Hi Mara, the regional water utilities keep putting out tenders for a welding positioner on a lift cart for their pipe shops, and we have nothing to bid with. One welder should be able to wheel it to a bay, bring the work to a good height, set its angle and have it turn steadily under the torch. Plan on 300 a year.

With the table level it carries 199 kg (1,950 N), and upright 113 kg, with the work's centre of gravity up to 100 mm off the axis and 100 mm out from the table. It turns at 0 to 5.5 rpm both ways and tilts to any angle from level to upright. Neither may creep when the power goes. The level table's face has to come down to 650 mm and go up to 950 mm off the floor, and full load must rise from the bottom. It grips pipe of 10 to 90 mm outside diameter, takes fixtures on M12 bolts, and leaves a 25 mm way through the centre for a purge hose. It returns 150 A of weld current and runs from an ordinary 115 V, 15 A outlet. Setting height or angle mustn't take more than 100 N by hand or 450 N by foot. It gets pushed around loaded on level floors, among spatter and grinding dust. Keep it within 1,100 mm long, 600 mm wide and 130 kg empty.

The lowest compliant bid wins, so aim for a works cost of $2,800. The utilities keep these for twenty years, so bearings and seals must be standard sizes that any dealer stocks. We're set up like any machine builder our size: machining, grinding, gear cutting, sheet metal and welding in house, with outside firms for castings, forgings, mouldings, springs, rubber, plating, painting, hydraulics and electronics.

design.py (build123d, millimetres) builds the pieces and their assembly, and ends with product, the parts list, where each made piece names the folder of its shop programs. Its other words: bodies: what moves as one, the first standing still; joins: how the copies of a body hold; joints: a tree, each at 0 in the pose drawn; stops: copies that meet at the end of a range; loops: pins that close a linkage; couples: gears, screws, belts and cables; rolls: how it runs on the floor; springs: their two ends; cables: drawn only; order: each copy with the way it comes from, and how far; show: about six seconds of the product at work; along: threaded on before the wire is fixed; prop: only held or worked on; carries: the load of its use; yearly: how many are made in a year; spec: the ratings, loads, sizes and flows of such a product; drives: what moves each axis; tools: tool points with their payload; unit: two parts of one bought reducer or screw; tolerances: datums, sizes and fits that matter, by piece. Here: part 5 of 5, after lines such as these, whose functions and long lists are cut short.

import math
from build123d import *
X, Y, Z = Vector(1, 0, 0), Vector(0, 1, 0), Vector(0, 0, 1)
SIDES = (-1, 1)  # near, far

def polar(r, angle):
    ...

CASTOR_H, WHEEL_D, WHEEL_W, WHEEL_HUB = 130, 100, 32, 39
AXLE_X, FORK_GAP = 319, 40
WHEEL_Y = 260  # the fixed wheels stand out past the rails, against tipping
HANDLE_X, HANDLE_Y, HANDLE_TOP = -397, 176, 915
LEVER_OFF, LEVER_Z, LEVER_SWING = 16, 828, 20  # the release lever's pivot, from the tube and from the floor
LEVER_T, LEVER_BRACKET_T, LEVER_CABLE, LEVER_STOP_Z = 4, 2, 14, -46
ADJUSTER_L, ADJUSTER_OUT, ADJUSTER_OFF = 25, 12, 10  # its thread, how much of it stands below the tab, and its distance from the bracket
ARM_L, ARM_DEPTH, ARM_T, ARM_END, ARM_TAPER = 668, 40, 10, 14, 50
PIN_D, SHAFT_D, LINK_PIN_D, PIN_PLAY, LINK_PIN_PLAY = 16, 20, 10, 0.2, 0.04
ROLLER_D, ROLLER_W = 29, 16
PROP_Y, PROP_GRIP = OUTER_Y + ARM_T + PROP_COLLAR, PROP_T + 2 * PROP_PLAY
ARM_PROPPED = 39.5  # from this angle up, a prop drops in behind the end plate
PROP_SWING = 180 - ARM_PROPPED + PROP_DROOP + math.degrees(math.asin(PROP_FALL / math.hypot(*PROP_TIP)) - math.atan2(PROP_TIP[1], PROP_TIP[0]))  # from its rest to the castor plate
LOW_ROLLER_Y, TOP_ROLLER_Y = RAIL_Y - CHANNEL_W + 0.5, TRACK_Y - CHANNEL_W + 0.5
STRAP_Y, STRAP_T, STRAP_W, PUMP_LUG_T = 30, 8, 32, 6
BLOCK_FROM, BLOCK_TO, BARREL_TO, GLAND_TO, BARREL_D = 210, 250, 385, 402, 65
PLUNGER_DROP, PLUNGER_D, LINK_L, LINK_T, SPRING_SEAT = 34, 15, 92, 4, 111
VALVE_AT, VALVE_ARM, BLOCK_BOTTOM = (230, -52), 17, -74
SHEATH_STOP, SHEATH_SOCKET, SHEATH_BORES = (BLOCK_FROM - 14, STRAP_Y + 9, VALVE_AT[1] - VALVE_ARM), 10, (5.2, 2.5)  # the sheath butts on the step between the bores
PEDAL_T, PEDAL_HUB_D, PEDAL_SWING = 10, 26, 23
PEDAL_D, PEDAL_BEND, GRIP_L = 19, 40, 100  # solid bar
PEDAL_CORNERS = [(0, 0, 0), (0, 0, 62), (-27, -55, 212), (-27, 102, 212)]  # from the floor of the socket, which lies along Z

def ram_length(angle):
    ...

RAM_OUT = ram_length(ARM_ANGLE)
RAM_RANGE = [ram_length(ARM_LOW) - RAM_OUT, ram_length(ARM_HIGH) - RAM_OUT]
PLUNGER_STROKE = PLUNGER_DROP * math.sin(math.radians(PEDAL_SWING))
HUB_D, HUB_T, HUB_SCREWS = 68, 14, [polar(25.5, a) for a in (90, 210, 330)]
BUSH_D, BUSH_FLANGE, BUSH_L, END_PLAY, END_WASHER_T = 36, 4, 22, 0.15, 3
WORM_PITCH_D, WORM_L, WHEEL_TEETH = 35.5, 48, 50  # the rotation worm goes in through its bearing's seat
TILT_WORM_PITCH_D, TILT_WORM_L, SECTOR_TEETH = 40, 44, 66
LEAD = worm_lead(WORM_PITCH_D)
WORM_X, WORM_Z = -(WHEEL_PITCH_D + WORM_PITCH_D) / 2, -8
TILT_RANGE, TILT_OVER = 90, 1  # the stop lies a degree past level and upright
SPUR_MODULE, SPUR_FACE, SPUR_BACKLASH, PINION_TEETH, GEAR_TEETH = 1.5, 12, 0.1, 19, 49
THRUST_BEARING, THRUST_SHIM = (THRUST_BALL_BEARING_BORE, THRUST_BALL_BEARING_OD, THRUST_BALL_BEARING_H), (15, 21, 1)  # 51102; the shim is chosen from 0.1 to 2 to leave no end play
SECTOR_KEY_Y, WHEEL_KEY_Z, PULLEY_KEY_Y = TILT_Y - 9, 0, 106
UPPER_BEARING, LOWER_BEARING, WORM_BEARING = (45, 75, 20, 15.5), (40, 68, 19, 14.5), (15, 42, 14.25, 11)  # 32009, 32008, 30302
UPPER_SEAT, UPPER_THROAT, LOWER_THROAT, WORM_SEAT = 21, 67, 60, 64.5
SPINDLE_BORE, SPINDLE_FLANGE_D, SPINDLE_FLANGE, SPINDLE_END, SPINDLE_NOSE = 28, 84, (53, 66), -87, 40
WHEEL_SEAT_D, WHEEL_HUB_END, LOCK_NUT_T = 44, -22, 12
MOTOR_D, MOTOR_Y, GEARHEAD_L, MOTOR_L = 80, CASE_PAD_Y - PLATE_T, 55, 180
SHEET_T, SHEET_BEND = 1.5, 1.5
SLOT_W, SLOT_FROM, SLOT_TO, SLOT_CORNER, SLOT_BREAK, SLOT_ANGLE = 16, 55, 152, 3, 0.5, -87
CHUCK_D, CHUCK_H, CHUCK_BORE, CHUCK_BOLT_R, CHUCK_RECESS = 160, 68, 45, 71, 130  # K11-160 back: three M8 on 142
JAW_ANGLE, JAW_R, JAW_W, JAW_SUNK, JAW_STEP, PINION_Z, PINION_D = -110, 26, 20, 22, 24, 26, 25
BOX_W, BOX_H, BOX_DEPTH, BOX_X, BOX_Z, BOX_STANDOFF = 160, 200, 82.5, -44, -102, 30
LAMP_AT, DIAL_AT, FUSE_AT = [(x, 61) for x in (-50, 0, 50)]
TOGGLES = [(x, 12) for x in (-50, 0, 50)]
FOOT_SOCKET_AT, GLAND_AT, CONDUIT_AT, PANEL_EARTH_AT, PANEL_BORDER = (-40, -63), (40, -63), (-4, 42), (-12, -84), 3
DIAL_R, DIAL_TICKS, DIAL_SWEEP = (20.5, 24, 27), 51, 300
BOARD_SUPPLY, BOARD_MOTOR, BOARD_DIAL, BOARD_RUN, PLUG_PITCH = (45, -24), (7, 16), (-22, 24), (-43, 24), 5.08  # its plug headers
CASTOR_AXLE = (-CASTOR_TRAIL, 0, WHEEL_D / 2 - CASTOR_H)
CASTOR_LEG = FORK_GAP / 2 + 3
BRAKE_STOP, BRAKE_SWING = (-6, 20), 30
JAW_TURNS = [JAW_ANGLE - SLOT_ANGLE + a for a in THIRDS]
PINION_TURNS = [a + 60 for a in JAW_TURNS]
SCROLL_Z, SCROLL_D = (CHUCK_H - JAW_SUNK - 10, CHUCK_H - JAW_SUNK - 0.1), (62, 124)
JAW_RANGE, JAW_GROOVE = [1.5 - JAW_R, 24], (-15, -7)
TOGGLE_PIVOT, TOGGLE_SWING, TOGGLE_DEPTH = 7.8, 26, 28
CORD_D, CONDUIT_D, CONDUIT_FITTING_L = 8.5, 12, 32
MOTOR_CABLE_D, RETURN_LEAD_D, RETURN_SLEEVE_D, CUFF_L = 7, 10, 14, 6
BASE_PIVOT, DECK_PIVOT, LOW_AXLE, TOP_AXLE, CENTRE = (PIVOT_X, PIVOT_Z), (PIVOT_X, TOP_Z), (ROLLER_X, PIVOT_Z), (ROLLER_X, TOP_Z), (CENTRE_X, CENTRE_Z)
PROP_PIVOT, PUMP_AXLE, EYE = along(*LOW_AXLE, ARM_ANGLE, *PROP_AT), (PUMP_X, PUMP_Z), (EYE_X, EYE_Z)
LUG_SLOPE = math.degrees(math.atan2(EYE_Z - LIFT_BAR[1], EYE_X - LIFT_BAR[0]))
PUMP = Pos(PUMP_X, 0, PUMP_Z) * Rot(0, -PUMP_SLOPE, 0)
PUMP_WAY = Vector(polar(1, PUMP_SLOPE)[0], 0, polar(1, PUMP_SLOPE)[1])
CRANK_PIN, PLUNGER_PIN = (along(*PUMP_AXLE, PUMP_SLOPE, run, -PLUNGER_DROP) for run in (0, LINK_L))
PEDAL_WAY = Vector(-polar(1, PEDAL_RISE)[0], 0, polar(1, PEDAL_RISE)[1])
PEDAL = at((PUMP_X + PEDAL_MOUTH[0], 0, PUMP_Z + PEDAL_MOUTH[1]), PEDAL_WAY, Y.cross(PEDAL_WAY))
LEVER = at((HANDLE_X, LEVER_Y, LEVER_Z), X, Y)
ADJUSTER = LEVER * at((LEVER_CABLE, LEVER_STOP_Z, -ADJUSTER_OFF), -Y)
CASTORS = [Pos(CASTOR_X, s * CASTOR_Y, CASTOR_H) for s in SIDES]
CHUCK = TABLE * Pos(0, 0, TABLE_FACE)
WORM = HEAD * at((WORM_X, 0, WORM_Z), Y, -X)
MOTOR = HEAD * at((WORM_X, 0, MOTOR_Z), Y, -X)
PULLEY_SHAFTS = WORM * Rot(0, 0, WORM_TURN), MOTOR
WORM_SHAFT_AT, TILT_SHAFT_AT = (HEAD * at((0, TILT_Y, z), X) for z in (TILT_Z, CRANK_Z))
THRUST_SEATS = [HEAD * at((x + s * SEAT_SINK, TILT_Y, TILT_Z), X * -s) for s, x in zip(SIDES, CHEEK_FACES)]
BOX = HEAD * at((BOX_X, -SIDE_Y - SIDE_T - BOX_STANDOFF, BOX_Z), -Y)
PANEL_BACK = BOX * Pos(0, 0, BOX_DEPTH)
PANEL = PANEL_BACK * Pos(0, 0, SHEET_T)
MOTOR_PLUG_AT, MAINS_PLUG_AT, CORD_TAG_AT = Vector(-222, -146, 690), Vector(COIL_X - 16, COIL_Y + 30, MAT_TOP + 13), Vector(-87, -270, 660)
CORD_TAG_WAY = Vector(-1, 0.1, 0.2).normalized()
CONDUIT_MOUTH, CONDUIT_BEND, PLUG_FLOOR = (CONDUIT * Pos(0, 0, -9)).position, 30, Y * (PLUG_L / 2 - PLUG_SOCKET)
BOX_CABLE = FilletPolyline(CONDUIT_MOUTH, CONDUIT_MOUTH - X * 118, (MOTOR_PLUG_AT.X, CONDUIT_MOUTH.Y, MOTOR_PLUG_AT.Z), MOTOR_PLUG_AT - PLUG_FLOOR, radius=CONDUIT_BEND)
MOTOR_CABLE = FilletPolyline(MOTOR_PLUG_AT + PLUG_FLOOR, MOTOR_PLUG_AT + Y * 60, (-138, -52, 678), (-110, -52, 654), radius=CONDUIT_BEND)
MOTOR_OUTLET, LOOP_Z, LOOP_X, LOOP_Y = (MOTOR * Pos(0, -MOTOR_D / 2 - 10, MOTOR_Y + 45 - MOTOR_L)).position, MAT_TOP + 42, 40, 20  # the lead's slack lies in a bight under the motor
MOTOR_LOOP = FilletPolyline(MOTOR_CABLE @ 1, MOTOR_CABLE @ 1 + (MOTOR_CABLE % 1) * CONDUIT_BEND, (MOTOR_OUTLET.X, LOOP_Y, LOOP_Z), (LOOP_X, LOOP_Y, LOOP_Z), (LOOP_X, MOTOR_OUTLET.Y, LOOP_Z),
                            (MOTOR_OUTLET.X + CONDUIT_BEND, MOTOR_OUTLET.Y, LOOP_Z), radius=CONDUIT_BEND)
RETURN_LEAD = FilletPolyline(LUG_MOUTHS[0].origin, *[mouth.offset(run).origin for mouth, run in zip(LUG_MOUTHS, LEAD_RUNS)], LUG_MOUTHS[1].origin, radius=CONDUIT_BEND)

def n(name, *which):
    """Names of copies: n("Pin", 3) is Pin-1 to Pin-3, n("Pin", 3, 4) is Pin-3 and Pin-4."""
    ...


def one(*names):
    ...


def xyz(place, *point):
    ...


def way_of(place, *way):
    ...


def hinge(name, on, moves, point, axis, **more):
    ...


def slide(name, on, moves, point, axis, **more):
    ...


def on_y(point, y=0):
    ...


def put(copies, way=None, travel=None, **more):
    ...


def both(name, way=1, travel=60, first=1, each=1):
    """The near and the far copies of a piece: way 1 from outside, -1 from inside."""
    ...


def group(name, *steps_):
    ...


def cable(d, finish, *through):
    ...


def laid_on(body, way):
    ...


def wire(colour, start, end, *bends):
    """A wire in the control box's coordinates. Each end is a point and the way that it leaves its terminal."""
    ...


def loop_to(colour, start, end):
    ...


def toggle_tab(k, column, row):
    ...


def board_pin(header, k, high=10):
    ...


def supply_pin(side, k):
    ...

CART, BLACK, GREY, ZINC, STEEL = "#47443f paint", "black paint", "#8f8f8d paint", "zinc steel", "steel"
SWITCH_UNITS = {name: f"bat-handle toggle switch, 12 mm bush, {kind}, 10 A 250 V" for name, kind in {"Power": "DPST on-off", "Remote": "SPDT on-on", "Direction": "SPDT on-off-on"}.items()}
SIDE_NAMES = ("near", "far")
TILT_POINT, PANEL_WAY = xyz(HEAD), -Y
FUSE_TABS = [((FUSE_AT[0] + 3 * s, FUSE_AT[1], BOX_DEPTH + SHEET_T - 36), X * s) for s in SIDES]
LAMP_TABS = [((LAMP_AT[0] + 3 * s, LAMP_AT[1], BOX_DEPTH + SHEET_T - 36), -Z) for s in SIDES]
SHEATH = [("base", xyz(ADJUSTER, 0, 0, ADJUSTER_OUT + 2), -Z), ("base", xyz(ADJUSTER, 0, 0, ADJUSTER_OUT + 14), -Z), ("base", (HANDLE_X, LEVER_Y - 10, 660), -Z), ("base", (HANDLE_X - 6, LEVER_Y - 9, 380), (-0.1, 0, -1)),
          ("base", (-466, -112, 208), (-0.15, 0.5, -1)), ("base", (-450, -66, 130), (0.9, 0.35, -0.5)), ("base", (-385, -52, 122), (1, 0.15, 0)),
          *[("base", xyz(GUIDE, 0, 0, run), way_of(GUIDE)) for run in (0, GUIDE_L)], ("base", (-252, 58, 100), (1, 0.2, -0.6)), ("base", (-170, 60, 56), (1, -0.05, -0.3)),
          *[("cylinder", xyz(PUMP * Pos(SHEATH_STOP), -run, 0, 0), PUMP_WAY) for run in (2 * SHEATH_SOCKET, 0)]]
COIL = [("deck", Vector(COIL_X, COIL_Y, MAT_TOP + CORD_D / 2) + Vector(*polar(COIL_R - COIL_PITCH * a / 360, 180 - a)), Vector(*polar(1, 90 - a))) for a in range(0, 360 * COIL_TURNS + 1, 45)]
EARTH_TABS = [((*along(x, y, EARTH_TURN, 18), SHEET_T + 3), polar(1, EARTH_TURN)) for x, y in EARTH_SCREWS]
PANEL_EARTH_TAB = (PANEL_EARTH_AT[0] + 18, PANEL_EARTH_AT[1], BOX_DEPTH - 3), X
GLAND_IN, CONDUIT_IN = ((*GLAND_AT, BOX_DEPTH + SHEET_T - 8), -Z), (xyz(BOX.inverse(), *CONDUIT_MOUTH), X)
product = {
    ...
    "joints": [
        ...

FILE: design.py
        hinge("arm pivot", "base", "inner arms", on_y(BASE_PIVOT), Y),
        hinge("centre pivot", "inner arms", "outer arms", on_y(CENTRE), -Y),
        hinge("deck pivot", "outer arms", "deck", on_y(DECK_PIVOT), Y),

        # with the deck above 600, the props are thrown back and lie on the castor plate by their weight; as it sinks they slide along the plate, butt on the end plate and hold the deck at 590
        *[hinge(f"{side} prop", "outer arms", f"{side} prop", on_y(PROP_PIVOT, s * (PROP_Y + PROP_GRIP / 2)), -Y, range=[0, PROP_SWING], after={"lift": ram_length(ARM_PROPPED) - RAM_OUT}, holds_by="hand")
          for side, s in zip(SIDE_NAMES, SIDES)],
        # the handwheel tilts the head through a spur pair and the worm, which locks itself
        hinge("tilt", "deck", "head", TILT_POINT, Y, range=[-TILT_OVER, TILT_RANGE + TILT_OVER], holds_by=one("Tilt worm", "Tilt sector")),
        hinge("tilt worm", "deck", "tilt worm", xyz(WORM_SHAFT_AT), X),
        *[hinge(f"thrust cage {k + 1}", "deck", f"thrust cage {k + 1}", xyz(p, 0, 0, THRUST_BEARING[2] / 2), X) for k, p in enumerate(THRUST_SEATS)],
        hinge("handwheel", "deck", "handwheel", xyz(TILT_SHAFT_AT), X),
        hinge("rotation", "head", "table", TILT_POINT, Z),
        hinge("worm", "head", "worm", xyz(WORM), Y),
        hinge("motor", "head", "motor shaft", xyz(MOTOR, 0, 0, MOTOR_Y), Y),
        hinge("scroll", "table", "scroll", xyz(CHUCK, 0, 0, SCROLL_Z[0]), Z),
        *[hinge(f"pinion {k + 1}", "table", f"pinion {k + 1}", xyz(CHUCK, *polar(70, a), PINION_Z), way_of(CHUCK, *polar(1, a), 0)) for k, a in enumerate(PINION_TURNS)],
        # the jaws grip 3 to 100 mm; wound further they leave the scroll and come out
        *[slide(f"jaw {k + 1}", "table", f"jaw {k + 1}", xyz(CHUCK, *polar(50, a), CHUCK_H - 11), way_of(CHUCK, *polar(1, a), 0), range=JAW_RANGE, comes_out=True,
                holds_by=["Chuck scroll-1", f"Chuck jaw-{k + 1}"]) for k, a in enumerate(JAW_TURNS)],
        hinge("pedal", "cylinder", "pedal", on_y(PUMP_AXLE), -Y, range=[0, PEDAL_SWING]),
        slide("plunger", "cylinder", "plunger", xyz(PUMP, 180, 0, -PLUNGER_DROP), PUMP_WAY, range=[0, PLUNGER_STROKE]),
        hinge("link", "pedal", "links", on_y(CRANK_PIN), Y),
        hinge("release", "base", "release lever", xyz(LEVER), X, range=[0, LEVER_SWING], holds_by="hand"),
        hinge("release valve", "cylinder", "valve lever", xyz(PUMP, VALVE_AT[0], STRAP_Y, VALVE_AT[1]), Y),
        *[hinge(f"roller {2 * j + k + 1}", body, f"roller {2 * j + k + 1}", on_y(p, s * (y + ROLLER_W / 2)), Y)
          for j, (body, p, y) in enumerate((("outer arms", LOW_AXLE, LOW_ROLLER_Y), ("inner arms", TOP_AXLE, TOP_ROLLER_Y))) for k, s in enumerate(SIDES)],
        *[j for k, (side, c, s) in enumerate(zip(SIDE_NAMES, CASTORS, SIDES)) for j in (
            hinge(f"{side} swivel", "base", f"{side} fork", xyz(c, 0, 0, -15), Z),
            hinge(f"{side} castor wheel", f"{side} fork", f"{side} castor wheel", xyz(c, *CASTOR_AXLE), Y),
            hinge(f"{side} brake", f"{side} fork", f"{side} brake", xyz(c, CASTOR_AXLE[0], -CASTOR_LEG - 1.5, CASTOR_AXLE[2]), -Y, range=[0, BRAKE_SWING], holds_by=[f"Castor fork-{k + 1}", f"Castor brake-{k + 1}"]),
            hinge(f"{side} wheel", "base", f"{side} wheel", (AXLE_X, s * WHEEL_Y, WHEEL_D / 2), Y))],
        *[hinge(f"{k.lower()} switch", "deck", f"{k.lower()} lever", xyz(PANEL_BACK, *p, TOGGLE_PIVOT), -X, range=[0, TOGGLE_SWING], holds_by=one(f"{k} switch", f"{k} lever")) for k, p in zip(SWITCH_UNITS, TOGGLES)],
        hinge("speed dial", "deck", "dial", xyz(PANEL_BACK, *DIAL_AT, 4), Y, range=[-DIAL_SWEEP / 2, DIAL_SWEEP / 2], holds_by=one("Potentiometer", "Potentiometer shaft")),
    ],
    "loops": [
        {"between": ["ram", "inner arms"], "at": on_y(EYE), "axis": list(Y)},
        {"between": ["base", "roller 1"], "type": "slot", "at": on_y(LOW_AXLE, -LOW_ROLLER_Y - ROLLER_W / 2), "axis": list(Y), "along": list(X)},
        {"between": ["deck", "roller 3"], "type": "slot", "at": on_y(TOP_AXLE, -TOP_ROLLER_Y - ROLLER_W / 2), "axis": list(Y), "along": list(X)},
        {"between": ["links", "plunger"], "at": on_y(PLUNGER_PIN), "axis": list(Y)},
    ],
    "stops": [
        *[{"joint": "lift", "at": RAM_RANGE[0], "between": [f"Deck rest-{k + 1}", f"Rail-{k // 2 + 1}"]} for k in range(4)],
        {"joint": "lift", "at": RAM_RANGE[1], "between": one("Ram", "Pump body")},
        *[{"joint": "plunger", "at": end, "between": one("Plunger", "Pump body")} for end in (0, PLUNGER_STROKE)],
        {"joint": "tilt", "at": -TILT_OVER, "between": one("Sector plate", "Tilt stop")},
        {"joint": "tilt", "at": TILT_RANGE + TILT_OVER, "between": one("Sector plate", "Tilt stop")},
        *[{"joint": f"{side} prop", "at": end, "between": [f"Service prop-{k + 1}", stop]} for k, side in enumerate(SIDE_NAMES) for end, stop in ((0, f"Prop rest-{k + 1}"), (PROP_SWING, "Castor plate-1"))],
        *[{"joint": "release", "at": end, "between": one("Release lever", "Handle")} for end in (0, LEVER_SWING)],
    ],
    "couples": [
        {"follows": "tilt worm", "drive": "tilt", "ratio": SECTOR_TEETH, "between": one("Tilt worm", "Tilt sector")},
        {"follows": "handwheel", "drive": "tilt worm", "ratio": -GEAR_TEETH / PINION_TEETH, "between": one("Tilt pinion", "Tilt gear")},
        {"follows": "worm", "drive": "rotation", "ratio": WHEEL_TEETH, "between": one("Rotation worm", "Worm wheel")},
        {"follows": "motor", "drive": "worm", "between": one("Pulley", "Worm pulley"), "belt": "Timing belt-1"},
        {"follows": "release valve", "drive": "release", "ratio": LEVER_CABLE / VALVE_ARM, "cable": True},
        # the scroll has a lead of 8 mm, and 60 bevel teeth against the pinions' 10; these teeth and the jaws' are not drawn
        {"follows": "scroll", "drive": "jaw 1", "ratio": 45, "between": one("Chuck scroll", "Chuck jaw"), "unit": True},
        *[{"follows": f"jaw {k}", "drive": "scroll", "ratio": 1 / 45, "between": [f"Chuck jaw-{k}", "Chuck scroll-1"], "unit": True} for k in (2, 3)],
        *[{"follows": f"pinion {k}", "drive": "scroll", "ratio": 6, "between": [f"Chuck pinion-{k}", "Chuck scroll-1"], "unit": True} for k in (1, 2, 3)],
    ],
    "springs": [{"copy": "Plunger spring-1", "from": ["plunger", xyz(PUMP, SPRING_SEAT, 0, -PLUNGER_DROP)], "to": ["cylinder", xyz(PUMP, BLOCK_FROM, 0, -PLUNGER_DROP)]}],
    "rolls": {"along": list(X), "wheels": [[f"{side} {joint}", f"{piece}-{k + 1}"] for k, side in enumerate(SIDE_NAMES) for joint, piece in (("wheel", "Wheel"), ("castor wheel", "Castor wheel"))]},
    # The gearmotor turns the table through the belt and the worm; the board gives the peak for two seconds. At rest the worm locks itself, and the board's relays brake the motor.
    "drives": [{"joint": "rotation", "by": one("Gearmotor", "Gearmotor shaft"), "rated": 125, "peak": 190, "speed": 33}],
    "tools": [{"on": "Chuck body-1", "at": xyz(CHUCK, 0, 0, CHUCK_H), "payload_kg": 113}],  # with the table upright
    "carries": [{"on": ["Chuck body-1"], "newtons": 1950}],  # with the table level
    # Mains, 115 V AC, 5 A fuse: plug, cord, fuse, power switch, power supply; the lamp lies behind the switch. The earths of cord, panel, supply and motor have a screw each, on bare steel.
    # 48 V DC, 6.7 A lasting and 10.4 A at most: power supply to the board's J1; MOSFET Q1 chops it through run relay K1 and reversing relay K2 to J2, then conduit, plug, motor
    # (5 A rated, 240 W; tripped from 5.5 A, 264 W; limited to 7.5 A, 360 W). With K1 out, resistor R3 brakes the motor with 7 A at most.
    # 48 V DC, 40 mA: from J3 through the remote switch or the foot switch socket to the direction switch, and back to J3's forward or reverse pin. That pulls in the relays and feeds the board's 12 V zener,
    # but not until the other direction has been off for half a second. The potentiometer is on RV1.
    # Weld return, 150 A: table, brush, carrier, brush terminal, 35 mm2 lead, return terminal. There is no encoder or stop button.
    "cables": [
        cable(5, "black rubber", *SHEATH),
        cable(1.5, STEEL, ("release lever", xyz(LEVER, LEVER_CABLE, -3, -6), -Z), ("base", xyz(ADJUSTER, 0, 0, ADJUSTER_OUT - ADJUSTER_L), -Z), *SHEATH, ("valve lever", xyz(PUMP, VALVE_AT[0] - 5, *SHEATH_STOP[1:]), PUMP_WAY)),
        cable(CORD_D, "black rubber", ("deck", xyz(BOX, *GLAND_IN[0]), -Y), ("deck", xyz(PANEL, *GLAND_AT, 22), -Y), ("deck", (24, -297, 658), -X), ("deck", CORD_TAG_AT, CORD_TAG_WAY),
              ("deck", (-158, -200, 662), (-0.5, 1, -0.2)), ("deck", (-186, -130, 640), (0, 1, -0.3)), ("deck", (-150, -62, 596), (0.4, 1, -0.7)), *COIL, ("deck", MAINS_PLUG_AT - X * 16, X)),
        cable(MOTOR_CABLE_D, "black plastic", *laid_on("deck", BOX_CABLE)),
        # past its conduit the motor's lead is 369 long; the head draws out about 320 of that when the table stands upright
        cable(MOTOR_CABLE_D, "black plastic", *laid_on("deck", MOTOR_CABLE), *laid_on("deck", MOTOR_LOOP)[1:], ("head", (MOTOR_OUTLET.X, MOTOR_OUTLET.Y, LOOP_Z + CONDUIT_BEND), Z), ("head", MOTOR_OUTLET, Z)),
        cable(RETURN_LEAD_D, "black plastic", *laid_on("head", RETURN_LEAD)),
        # mains
        wire("black", GLAND_IN, FUSE_TABS[1], (52, -48, 58), (68, 10, 52), (66, 50, 49)),
        wire("black", FUSE_TABS[0], toggle_tab(0, -1, 1), (0, 50, 48), (-50, 29, 47)),
        wire("white", GLAND_IN, toggle_tab(0, 1, 1), (26, -52, 58), (-24, 2, 52), (-37, 18, 48)),
        wire("black", toggle_tab(0, -1, 0), supply_pin(-1, 1), (-56, 4, 48), (-58, -16, 40)),
        wire("white", toggle_tab(0, 1, 0), supply_pin(-1, 0), (-48, 4, 48), (-56, -24, 43)),
        *[loop_to(colour, toggle_tab(0, s, 0), tab) for s, tab, colour in zip(SIDES, LAMP_TABS, ("black", "white"))],
        # earths
        wire("green", EARTH_TABS[0], CONDUIT_IN, (-63, -82, 14), (-69, -68, 32), (-66, -32, 41), (-62, -12, 42)),
        wire("green", EARTH_TABS[1], supply_pin(-1, -1), (-40, -83, 14), (-55, -77, 29), (-58, -52, 32)),
        wire("green", EARTH_TABS[2], PANEL_EARTH_TAB, (-15, -84, 16), (-4, -88, 45), (16, -86, 68)),
        wire("green", EARTH_TABS[3], GLAND_IN, (9, -83, 16), (16, -84, 42), (36, -72, 60)),
        # 48 V and motor
        *[wire(colour, supply_pin(1, s / 2), board_pin(BOARD_SUPPLY, -s / 2), (58, -18 + 4 * s, 37), (55 - s, 11, 37)) for s, colour in zip(SIDES, ("blue", "red"))],
        *[wire(colour, board_pin(BOARD_MOTOR, s / 2), CONDUIT_IN, (-2 + 2 * s, 55, 36), (-48 + s, 26, 39), (-59, 6, 41 + s)) for s, colour in zip(SIDES, ("red", "blue"))],
        # dial, run and direction
        *[wire("yellow", ((DIAL_AT[0] + 7.5 * k, DIAL_AT[1] - 22, BOX_DEPTH - 2.3), (0, -1, -0.5)), board_pin(BOARD_DIAL, k, 0.5), (7.5 * k - 4, 33, 66), (5 * k - 18, 62, 39)) for k in (-1, 0, 1)],
        wire("orange", board_pin(BOARD_RUN, 1), toggle_tab(1, -1, -1), (-31, 60, 37), (-16, 24, 45), (-8, 10, 48)),
        *[loop_to("orange", toggle_tab(1, -1, s), ((FOOT_SOCKET_AT[0] + 3.5 * s, FOOT_SOCKET_AT[1], BOX_DEPTH + SHEET_T - 16), -Z)) for s in SIDES],
        loop_to("orange", toggle_tab(1, -1, 0), toggle_tab(2, -1, 0)),
        wire("orange", board_pin(BOARD_RUN, 0), toggle_tab(2, -1, 1), (-35, 60, 35), (10, 36, 42), (37, 24, 47)),
        wire("orange", board_pin(BOARD_RUN, -1), toggle_tab(2, -1, -1), (-40, 59, 33), (10, 28, 42), (38, 9, 48)),
    ],
    "order": [
        # the cart's base
        put("Castor plate-1"), put(one("Pump beam", "Cable guide"), -Z, 40), put(n("Pump lug", 2), -Z, 80), put(n("Beam gusset", 2), -Z, 50), put(n("Rail stiffener", 2), -Z, 50), put("Axle plate-1", X, 60), put(n("Wheel cheek", 4), -Z, 40),
        put(n("Pivot bracket", 2), Z, 60), put(n("Rail", 2), Z, 60), put(n("End plate", 2), Z, 60), put(n("Socket gusset", 4), -X, 30), put(n("Handle socket", 2), -X, 40), put(n("Handle nut", 2), -X, 20), *both("Socket pin"),
        # scissors; the outer frame is finished on the bench, lowered askew between the rails and turned until its rollers enter them
        group("outer frame", put("Arm brace-1"), *both("Outer arm"), *both("Roller boss"), *both("Lower roller pin", -1, 60), *both("Roller"), *both("Roller circlip"),
              *both("Prop rest"), *both("Prop sleeve"), *both("Service prop"), *both("Prop washer"), *both("Prop bolt"), *both("Prop nut", -1, 30)),
        put("@outer frame", turn={"at": on_y(LOW_AXLE), "axis": list(Z), "angle": 34}, path=[[0, 0, 150]]),
        put([f"Castor {part}-{k}" for k in (1, 2) for part in ("top plate", "fork", "wheel", "brake")], -Z, 60), put(n("Castor washer", 8), Z, 50), put(n("Castor bolt", 8), Z, 50),
        put(n("Castor nut", 8), path=[[0, 0, -13]]), put([*n("Wheel", 2), *n("Wheel sleeve", 2)], -Z, 90), *both("Axle bolt", travel=80), *both("Axle nut", -1, 30),
        group("inner frame", put("Lift bar-1"), put(n("Ram lug", 2), (*polar(1, LUG_SLOPE)[:1], 0, polar(1, LUG_SLOPE)[1]), 40), put("Inner arm-1", -Y, 40), put("Cross tube-1", Y, 40), put("Inner arm-2", Y, 40),
              *both("Arm doubler"), *both("Centre boss"), *both("Upper roller pin", -1, 50), *both("Roller shim"), *both("Roller", first=3), *both("Roller circlip", first=3)),
        put("@inner frame", Z, 450),
        put(n("Pivot pin", 2), path=[[0, -36, 0], [0, 0, 60], [100, 0, 0]]), put(n("Pin circlip", 2), Y, 12), put("Centre shaft-1", -Y, 300), *both("Shaft circlip"),
        # hydraulic unit and pedal lever, from below
        group("pedal lever", put("Pedal lever-1"), put("Pedal hub-1", Y, 60), put("Pedal socket-1", PEDAL_WAY, 30)),
        put(one("Pump body", "Ram", "Plunger", "Plunger spring", "Valve lever"), path=[list(PUMP_WAY * -45), [0, 0, -280]]),
        put("@pedal lever", -Z, 130), put("Pump pin-1", -Y, 100), put("Pin circlip-5", Y, 15), put("Ram pin-1", -Y, 55), put("Pin circlip-6", Y, 15),
        *both("Pump link", travel=14), put(n("Link pin", 2), -Y, 26), put(n("Link circlip", 2), Y, 12),
        # deck, handle and pedal
        group("deck", put("Deck-1"), put(n("Pivot bracket", 3, 4), -Z, 60), put(n("Deck track", 2), -Z, 60), put(n("Deck rib", 2), -Z, 60), put(n("Deck rest", 4), -Z, 30), put(n("Anchor stud", 4), Z, 20), put("Mat-1", Z, 30)),
        put("@deck", turn={"at": on_y(TOP_AXLE), "axis": list(-Y), "angle": 20}, path=[[-polar(235, 20)[0], 0, -polar(235, 20)[1]], [0, 0, 400]]),
        *[put(f"Pivot pin-{k}", path=[[0, -40 * s, 0], [0, 0, -70], [120, 0, 0]]) for k, s in zip((3, 4), SIDES)], *both("Pin circlip", 1, 10, first=3),
        group("handle", put("Handle-1"), put("Lever bracket-1", Y, 40), put("Release lever-1", -X, 30), put("Lever rivet-1", X, 20),
              put("Adjuster nut-1", -Z, 20), put("Cable adjuster-1", -Z, 40), put("Adjuster nut-2", Z, 14)),
        put("@handle", Z, 70), put(n("Handle bolt", 2), -X, 30),
        put("Pedal-1", PEDAL_WAY, 50), put("Pedal bolt-1", -Y, 50), put("Pedal nut-1", Y, 20), put("Pedal grip-1", Y, 110),
        group(
            "positioner",
            put("Skid-1"), put(n("Tie", 2), Y, 40), put("Skid-2", Y, 40), put("Near side plate-1", Z, 40),
            put("Far side plate-1", Z, 40),
            *both("Trunnion hub"), *both("Trunnion bush", -1, 40), *both("Hub screw", each=3),
            group("worm bracket", put("Worm bracket-1"), put([*n("Worm cheek", 2), *one("Crank post", "Tilt stop")], Y, 30), put("Crank boss-1", -X, 30),
                  put("Shaft bush-1", -X, 30), put("Shaft bush-2", X, 30), put("Worm bush-1", -X, 20), put("Worm bush-2", X, 20)),
            put("@worm bracket", Y, 40), put(n("Worm bracket washer", 4), Y, 90), put(n("Worm bracket screw", 4), Y, 90),
            group(
                "head",
                put("Gear case-1"), put(one("Grease plug", "Vent screw, thread lock"), Z, 20), put(one("Upper bearing outer ring", "Upper bearing inner ring"), Z, 50), put("Upper seal-1", Z, 20),
                # the chuck's bolts are torqued on the bench, where a straight driver reaches them
                group("table", put("Spindle-1"), put("Table-1", Z, 40), put(n("Table screw", 6), Z, 40), put("Chuck register-1", Z, 20),
                      put([*one("Chuck body", "Chuck scroll"), *n("Chuck pinion", 3), *n("Chuck jaw", 3)], Z, 40), put(n("Chuck washer", 3), -Z, 40), put(n("Chuck bolt", 3), -Z, 40)),
                put("@table", Z, 150),
                put("Wheel key-1", path=[[*polar(7, SLOT_ANGLE), 0], [0, 0, -110]]), put("Worm wheel-1", -Z, 110), put("Wheel circlip-1", -Z, 70),
                put("Rotation worm-1", Y, 19 * LEAD, lead=LEAD, at=xyz(WORM)),
                *[put([f"Worm bearing {ring} ring-{k + 1}" for ring in ("outer", "inner")], Y * s, 70) for k, s in enumerate(SIDES)], *both("Worm shim"),
                put("Blind cap-1", -Y, 30), group("seal cap", put("Seal cap-1"), put("Worm seal-1", -Y, 20)), put("@seal cap", Y, 50), *both("Worm cap screw", travel=30, each=3),
                put(n("Cover dowel", 2), -Z, 30), put("Case cover-1", -Z, 70), put(n("Cover screw", 4), -Z, 40), put(one("Lower bearing outer ring", "Lower bearing inner ring"), -Z, 50),
                put("Spindle nut-1", -Z, 30), group("spindle cap", put("Spindle cap-1"), put("Lower seal-1", Z, 25)), put("@spindle cap", -Z, 30), put(n("Spindle cap screw", 3), -Z, 30),
                put("Motor bracket-1", -Z, 40), put(n("Bracket screw, thread lock", 4), -Z, 30), put(one("Gearmotor", "Gearmotor shaft"), -Y, 60), put(n("Motor screw", 4), Y, 30),
                *[put(f"Pulley key-{k + 1}", way_of(p, 1, 0, 0), 20) for k, p in enumerate(PULLEY_SHAFTS)], group("belt drive", put("Timing belt-1"), put(one("Worm pulley", "Pulley"), Y, 40)), put("@belt drive", Y, 40),
                *[put(f"Pulley set screw, thread lock-{k + 1}", way_of(p, 0, 1, 0), 20) for k, p in enumerate(PULLEY_SHAFTS)],
                put("Belt guard-1", Y, 50), put(n("Guard screw", 2), Y, 50),
                group("brush holder", put("Brush holder-1"), put("Jack screw-1", -Z, 40), put("Spring seat-1", Z, 90), put("Brush spring-1", Z, 90),
                      group("brush", put("Brush carrier-1"), put("Brush-1", Z, 20), put(n("Brush screw", 2), -Z, 40)), put("@brush", Z, 60),
                      *[put(copy, -X, 50) for copy in (*one("Brush terminal", "Terminal spacer", "Terminal nut", "Cable lug"), "Terminal nut-3")], *[put(copy, -Y, 30) for copy in ("Terminal nut-2", "Angled lug-1", "Return terminal-1")],
                      put("Lead sleeve-1", -Y, 60)),
                put("@brush holder", -X, 40), put(n("Holder washer", 2), -X, 30), put(n("Holder screw", 2), -X, 50)),
            put("@head", Z, 220), put(n("Trunnion shim", 2), X, 80), put("Near trunnion-1", -Y, 80), put("Far trunnion-1", Y, 110), put(n("Trunnion pin", 2), -Z, 70),
            put("Sector key-1", path=[[0, 0, -8], [0, 50, 0]]),
            group("sector", put("Sector plate-1"), put("Sector hub-1", Y, 40), put(n("Sector dowel", 2), Y, 30), put("Tilt sector-1", Y, 30), put(n("Sector screw", 4), Y, 40)),
            put("@sector", Y, 80), *both("End washer", travel=20), *both("Trunnion screw, thread lock", travel=30),
            *[put([f"Thrust bearing {part}-{k + 1}" for part in ("shaft washer", "balls", "housing washer")], path=[[-4 * s, 0, 0], [0, 0, -50]]) for k, s in enumerate(SIDES)],
            put("Tilt worm-1", -Z, 50), put("Thrust shim-1", -Z, 50),
            put("Tilt gear-1", Y, 70), put("Worm shaft-1", X, 170), put("Tilt pinion-1", Z, 60), put("Tilt shaft-1", -X, 100), put("Handwheel-1", -X, 40),
            put(n("Cross pin", 4), Y, 40),
            # the bracket is set to 0.2 of backlash; then both plates are drilled and reamed as one
            put(n("Worm bracket dowel", 2), Y, 90), put("Tilt guard-1", Y, 70), put(n("Tilt guard screw", 3), Y, 20),
            put(n("Box standoff", 4), PANEL_WAY, 20),
            group("box", put("Control box-1"), put(n("Corner post", 4), PANEL_WAY, 30), put(n("Earth screw", 4), Y, 20), *[put(n(name, 4), PANEL_WAY, 90) for name in ("Earth lock washer", "Earth terminal", "Earth nut")],
                  put("Conduit fitting-1", -X, 30), put("Conduit nut-1", X, 20),
                  put("Power supply-1", PANEL_WAY, 90), put(n("Supply screw", 4), Y, 20), put(n("Board standoff", 4), PANEL_WAY, 90), put(n("Board screw", 4), Y, 20), put("Speed board-1", PANEL_WAY, 90), put(n("Board screw", 5, 8), PANEL_WAY, 90)),
            put("@box", PANEL_WAY, 40), put(n("Box screw", 4), PANEL_WAY, 100),
            group("panel", put("Panel-1"), *[put(copy, Y, 20) for copy in ("Earth stud-1", "Earth lock washer-5", "Earth terminal-5", "Earth nut-5")],
                  put([f"{k} {part}-1" for k in SWITCH_UNITS for part in ("switch", "lever")], path=[[0, 12.5, 0], [0, 26, 6]]),
                  put(n("Switch nut", 3), path=[[0, -12, 0], [0, -26, -6]]),
                  put(one("Power lamp", "Lamp lens"), PANEL_WAY, 50), put("Lamp nut-1", Y, 50), put("Fuse holder-1", PANEL_WAY, 50), put("Fuse holder nut-1", Y, 50),
                  put(one("Potentiometer", "Potentiometer shaft"), Y, 30), put("Potentiometer nut-1", PANEL_WAY, 30), put(one("Speed knob", "Knob cap"), PANEL_WAY, 30),
                  put("Foot switch socket-1", PANEL_WAY, 30), put(n("Socket screw", 4), PANEL_WAY, 20), put(n("Socket nut", 4), Y, 30), put("Cord gland-1", PANEL_WAY, 20), put("Gland nut-1", Y, 20)),
            put("@panel", PANEL_WAY, 60), put(n("Panel washer", 4), PANEL_WAY, 20), put(n("Panel screw", 4), PANEL_WAY, 20)),
        put("@positioner", Z, 60), put(n("Anchor washer", 4), Z, 60), put(n("Anchor nut", 4), Z, 60), put("Box conduit-1", -X, 60), put("Motor plug-1", Y, 20),
        put("Motor conduit-1", Y, 20), put("Cord tag-1", -Y, 200), put("Mains plug-1", path=[[0, 0, 50], [-600, 0, 0]]),
    ],
    "show": [
        {"move": {"lift": RAM_RANGE[1] / 2, "pedal": PEDAL_SWING}, "seconds": 0.6},
        {"move": {"pedal": 0}, "seconds": 0.4},
        {"move": {"lift": RAM_RANGE[1], "pedal": PEDAL_SWING}, "seconds": 0.6},
        {"move": {"pedal": 0, "jaw 1": -12}, "seconds": 0.6},
        {"move": {"tilt": TILT_RANGE}, "seconds": 1.5},
        {"move": {"power switch": TOGGLE_SWING, "speed dial": 90}, "seconds": 0.4},
        {"move": {"rotation": 360}, "seconds": 2.5, "steady": True},
        {"move": {"tilt": 0, "release": LEVER_SWING, "lift": -25}, "seconds": 1.5},
    ],
    "tolerances": {
        "Spindle": {"general": "ISO 2768-mK", "datums": [[SPINDLE_FLANGE_D / 2 - 3, 0, SPINDLE_FLANGE[1]], [0, UPPER_BEARING[0] / 2, UPPER_SEAT + 10]],
                    "features": [{"at": [0, WHEEL_SEAT_D / 2, WHEEL_KEY_Z], "size": "h7"}]},
        "Worm wheel": {"general": "ISO 2768-mK", "datums": [[0, 26, WHEEL_HUB_END - WORM_Z], [0, WHEEL_SEAT_D / 2, 0]], "features": [{"at": [0, WHEEL_SEAT_D / 2, 0], "size": "H7"}]},
        **{name: {"general": "ISO 2768-mK", "datums": [[PIN_D / 2 + 1.5, 0, 0], [PIN_D / 2, 0, ARM_T / 2]], "features": [{"at": [PIN_D / 2 + 0.02, 0, ARM_T / 2], "size": "h6"}]}
           for name in ("Lower roller pin", "Upper roller pin")},
        "Trunnion hub": {"general": "ISO 2768-mK", "datums": [[HUB_D / 2 - 3, 0, 0], [BUSH_D / 2, 0, HUB_T / 2]], "features": [{"at": [BUSH_D / 2, 0, HUB_T / 2], "size": "H7"}]},
        "together": [["Gear case", "Case cover"], ["Far side plate", "Worm bracket"]],
    },
    "spec": {
        "grams": 99000,
        "volts": 115, "watts": 260,
        "loads": [{"joint": "tilt", "newton_metres": 215}, {"joint": "rotation", "newton_metres": 112}, {"joint": "lift", "newtons": 26000},
                  {"on": "Pedal-1", "newtons": 700, "way": list(-Z), "at": xyz(PEDAL * Pos(PEDAL_CORNERS[-1]), 0, -GRIP_L / 2, 0)},
                  {"on": "Handle-1", "newtons": 400, "way": list(X), "at": [HANDLE_X, 0, HANDLE_TOP]}],
    },
}
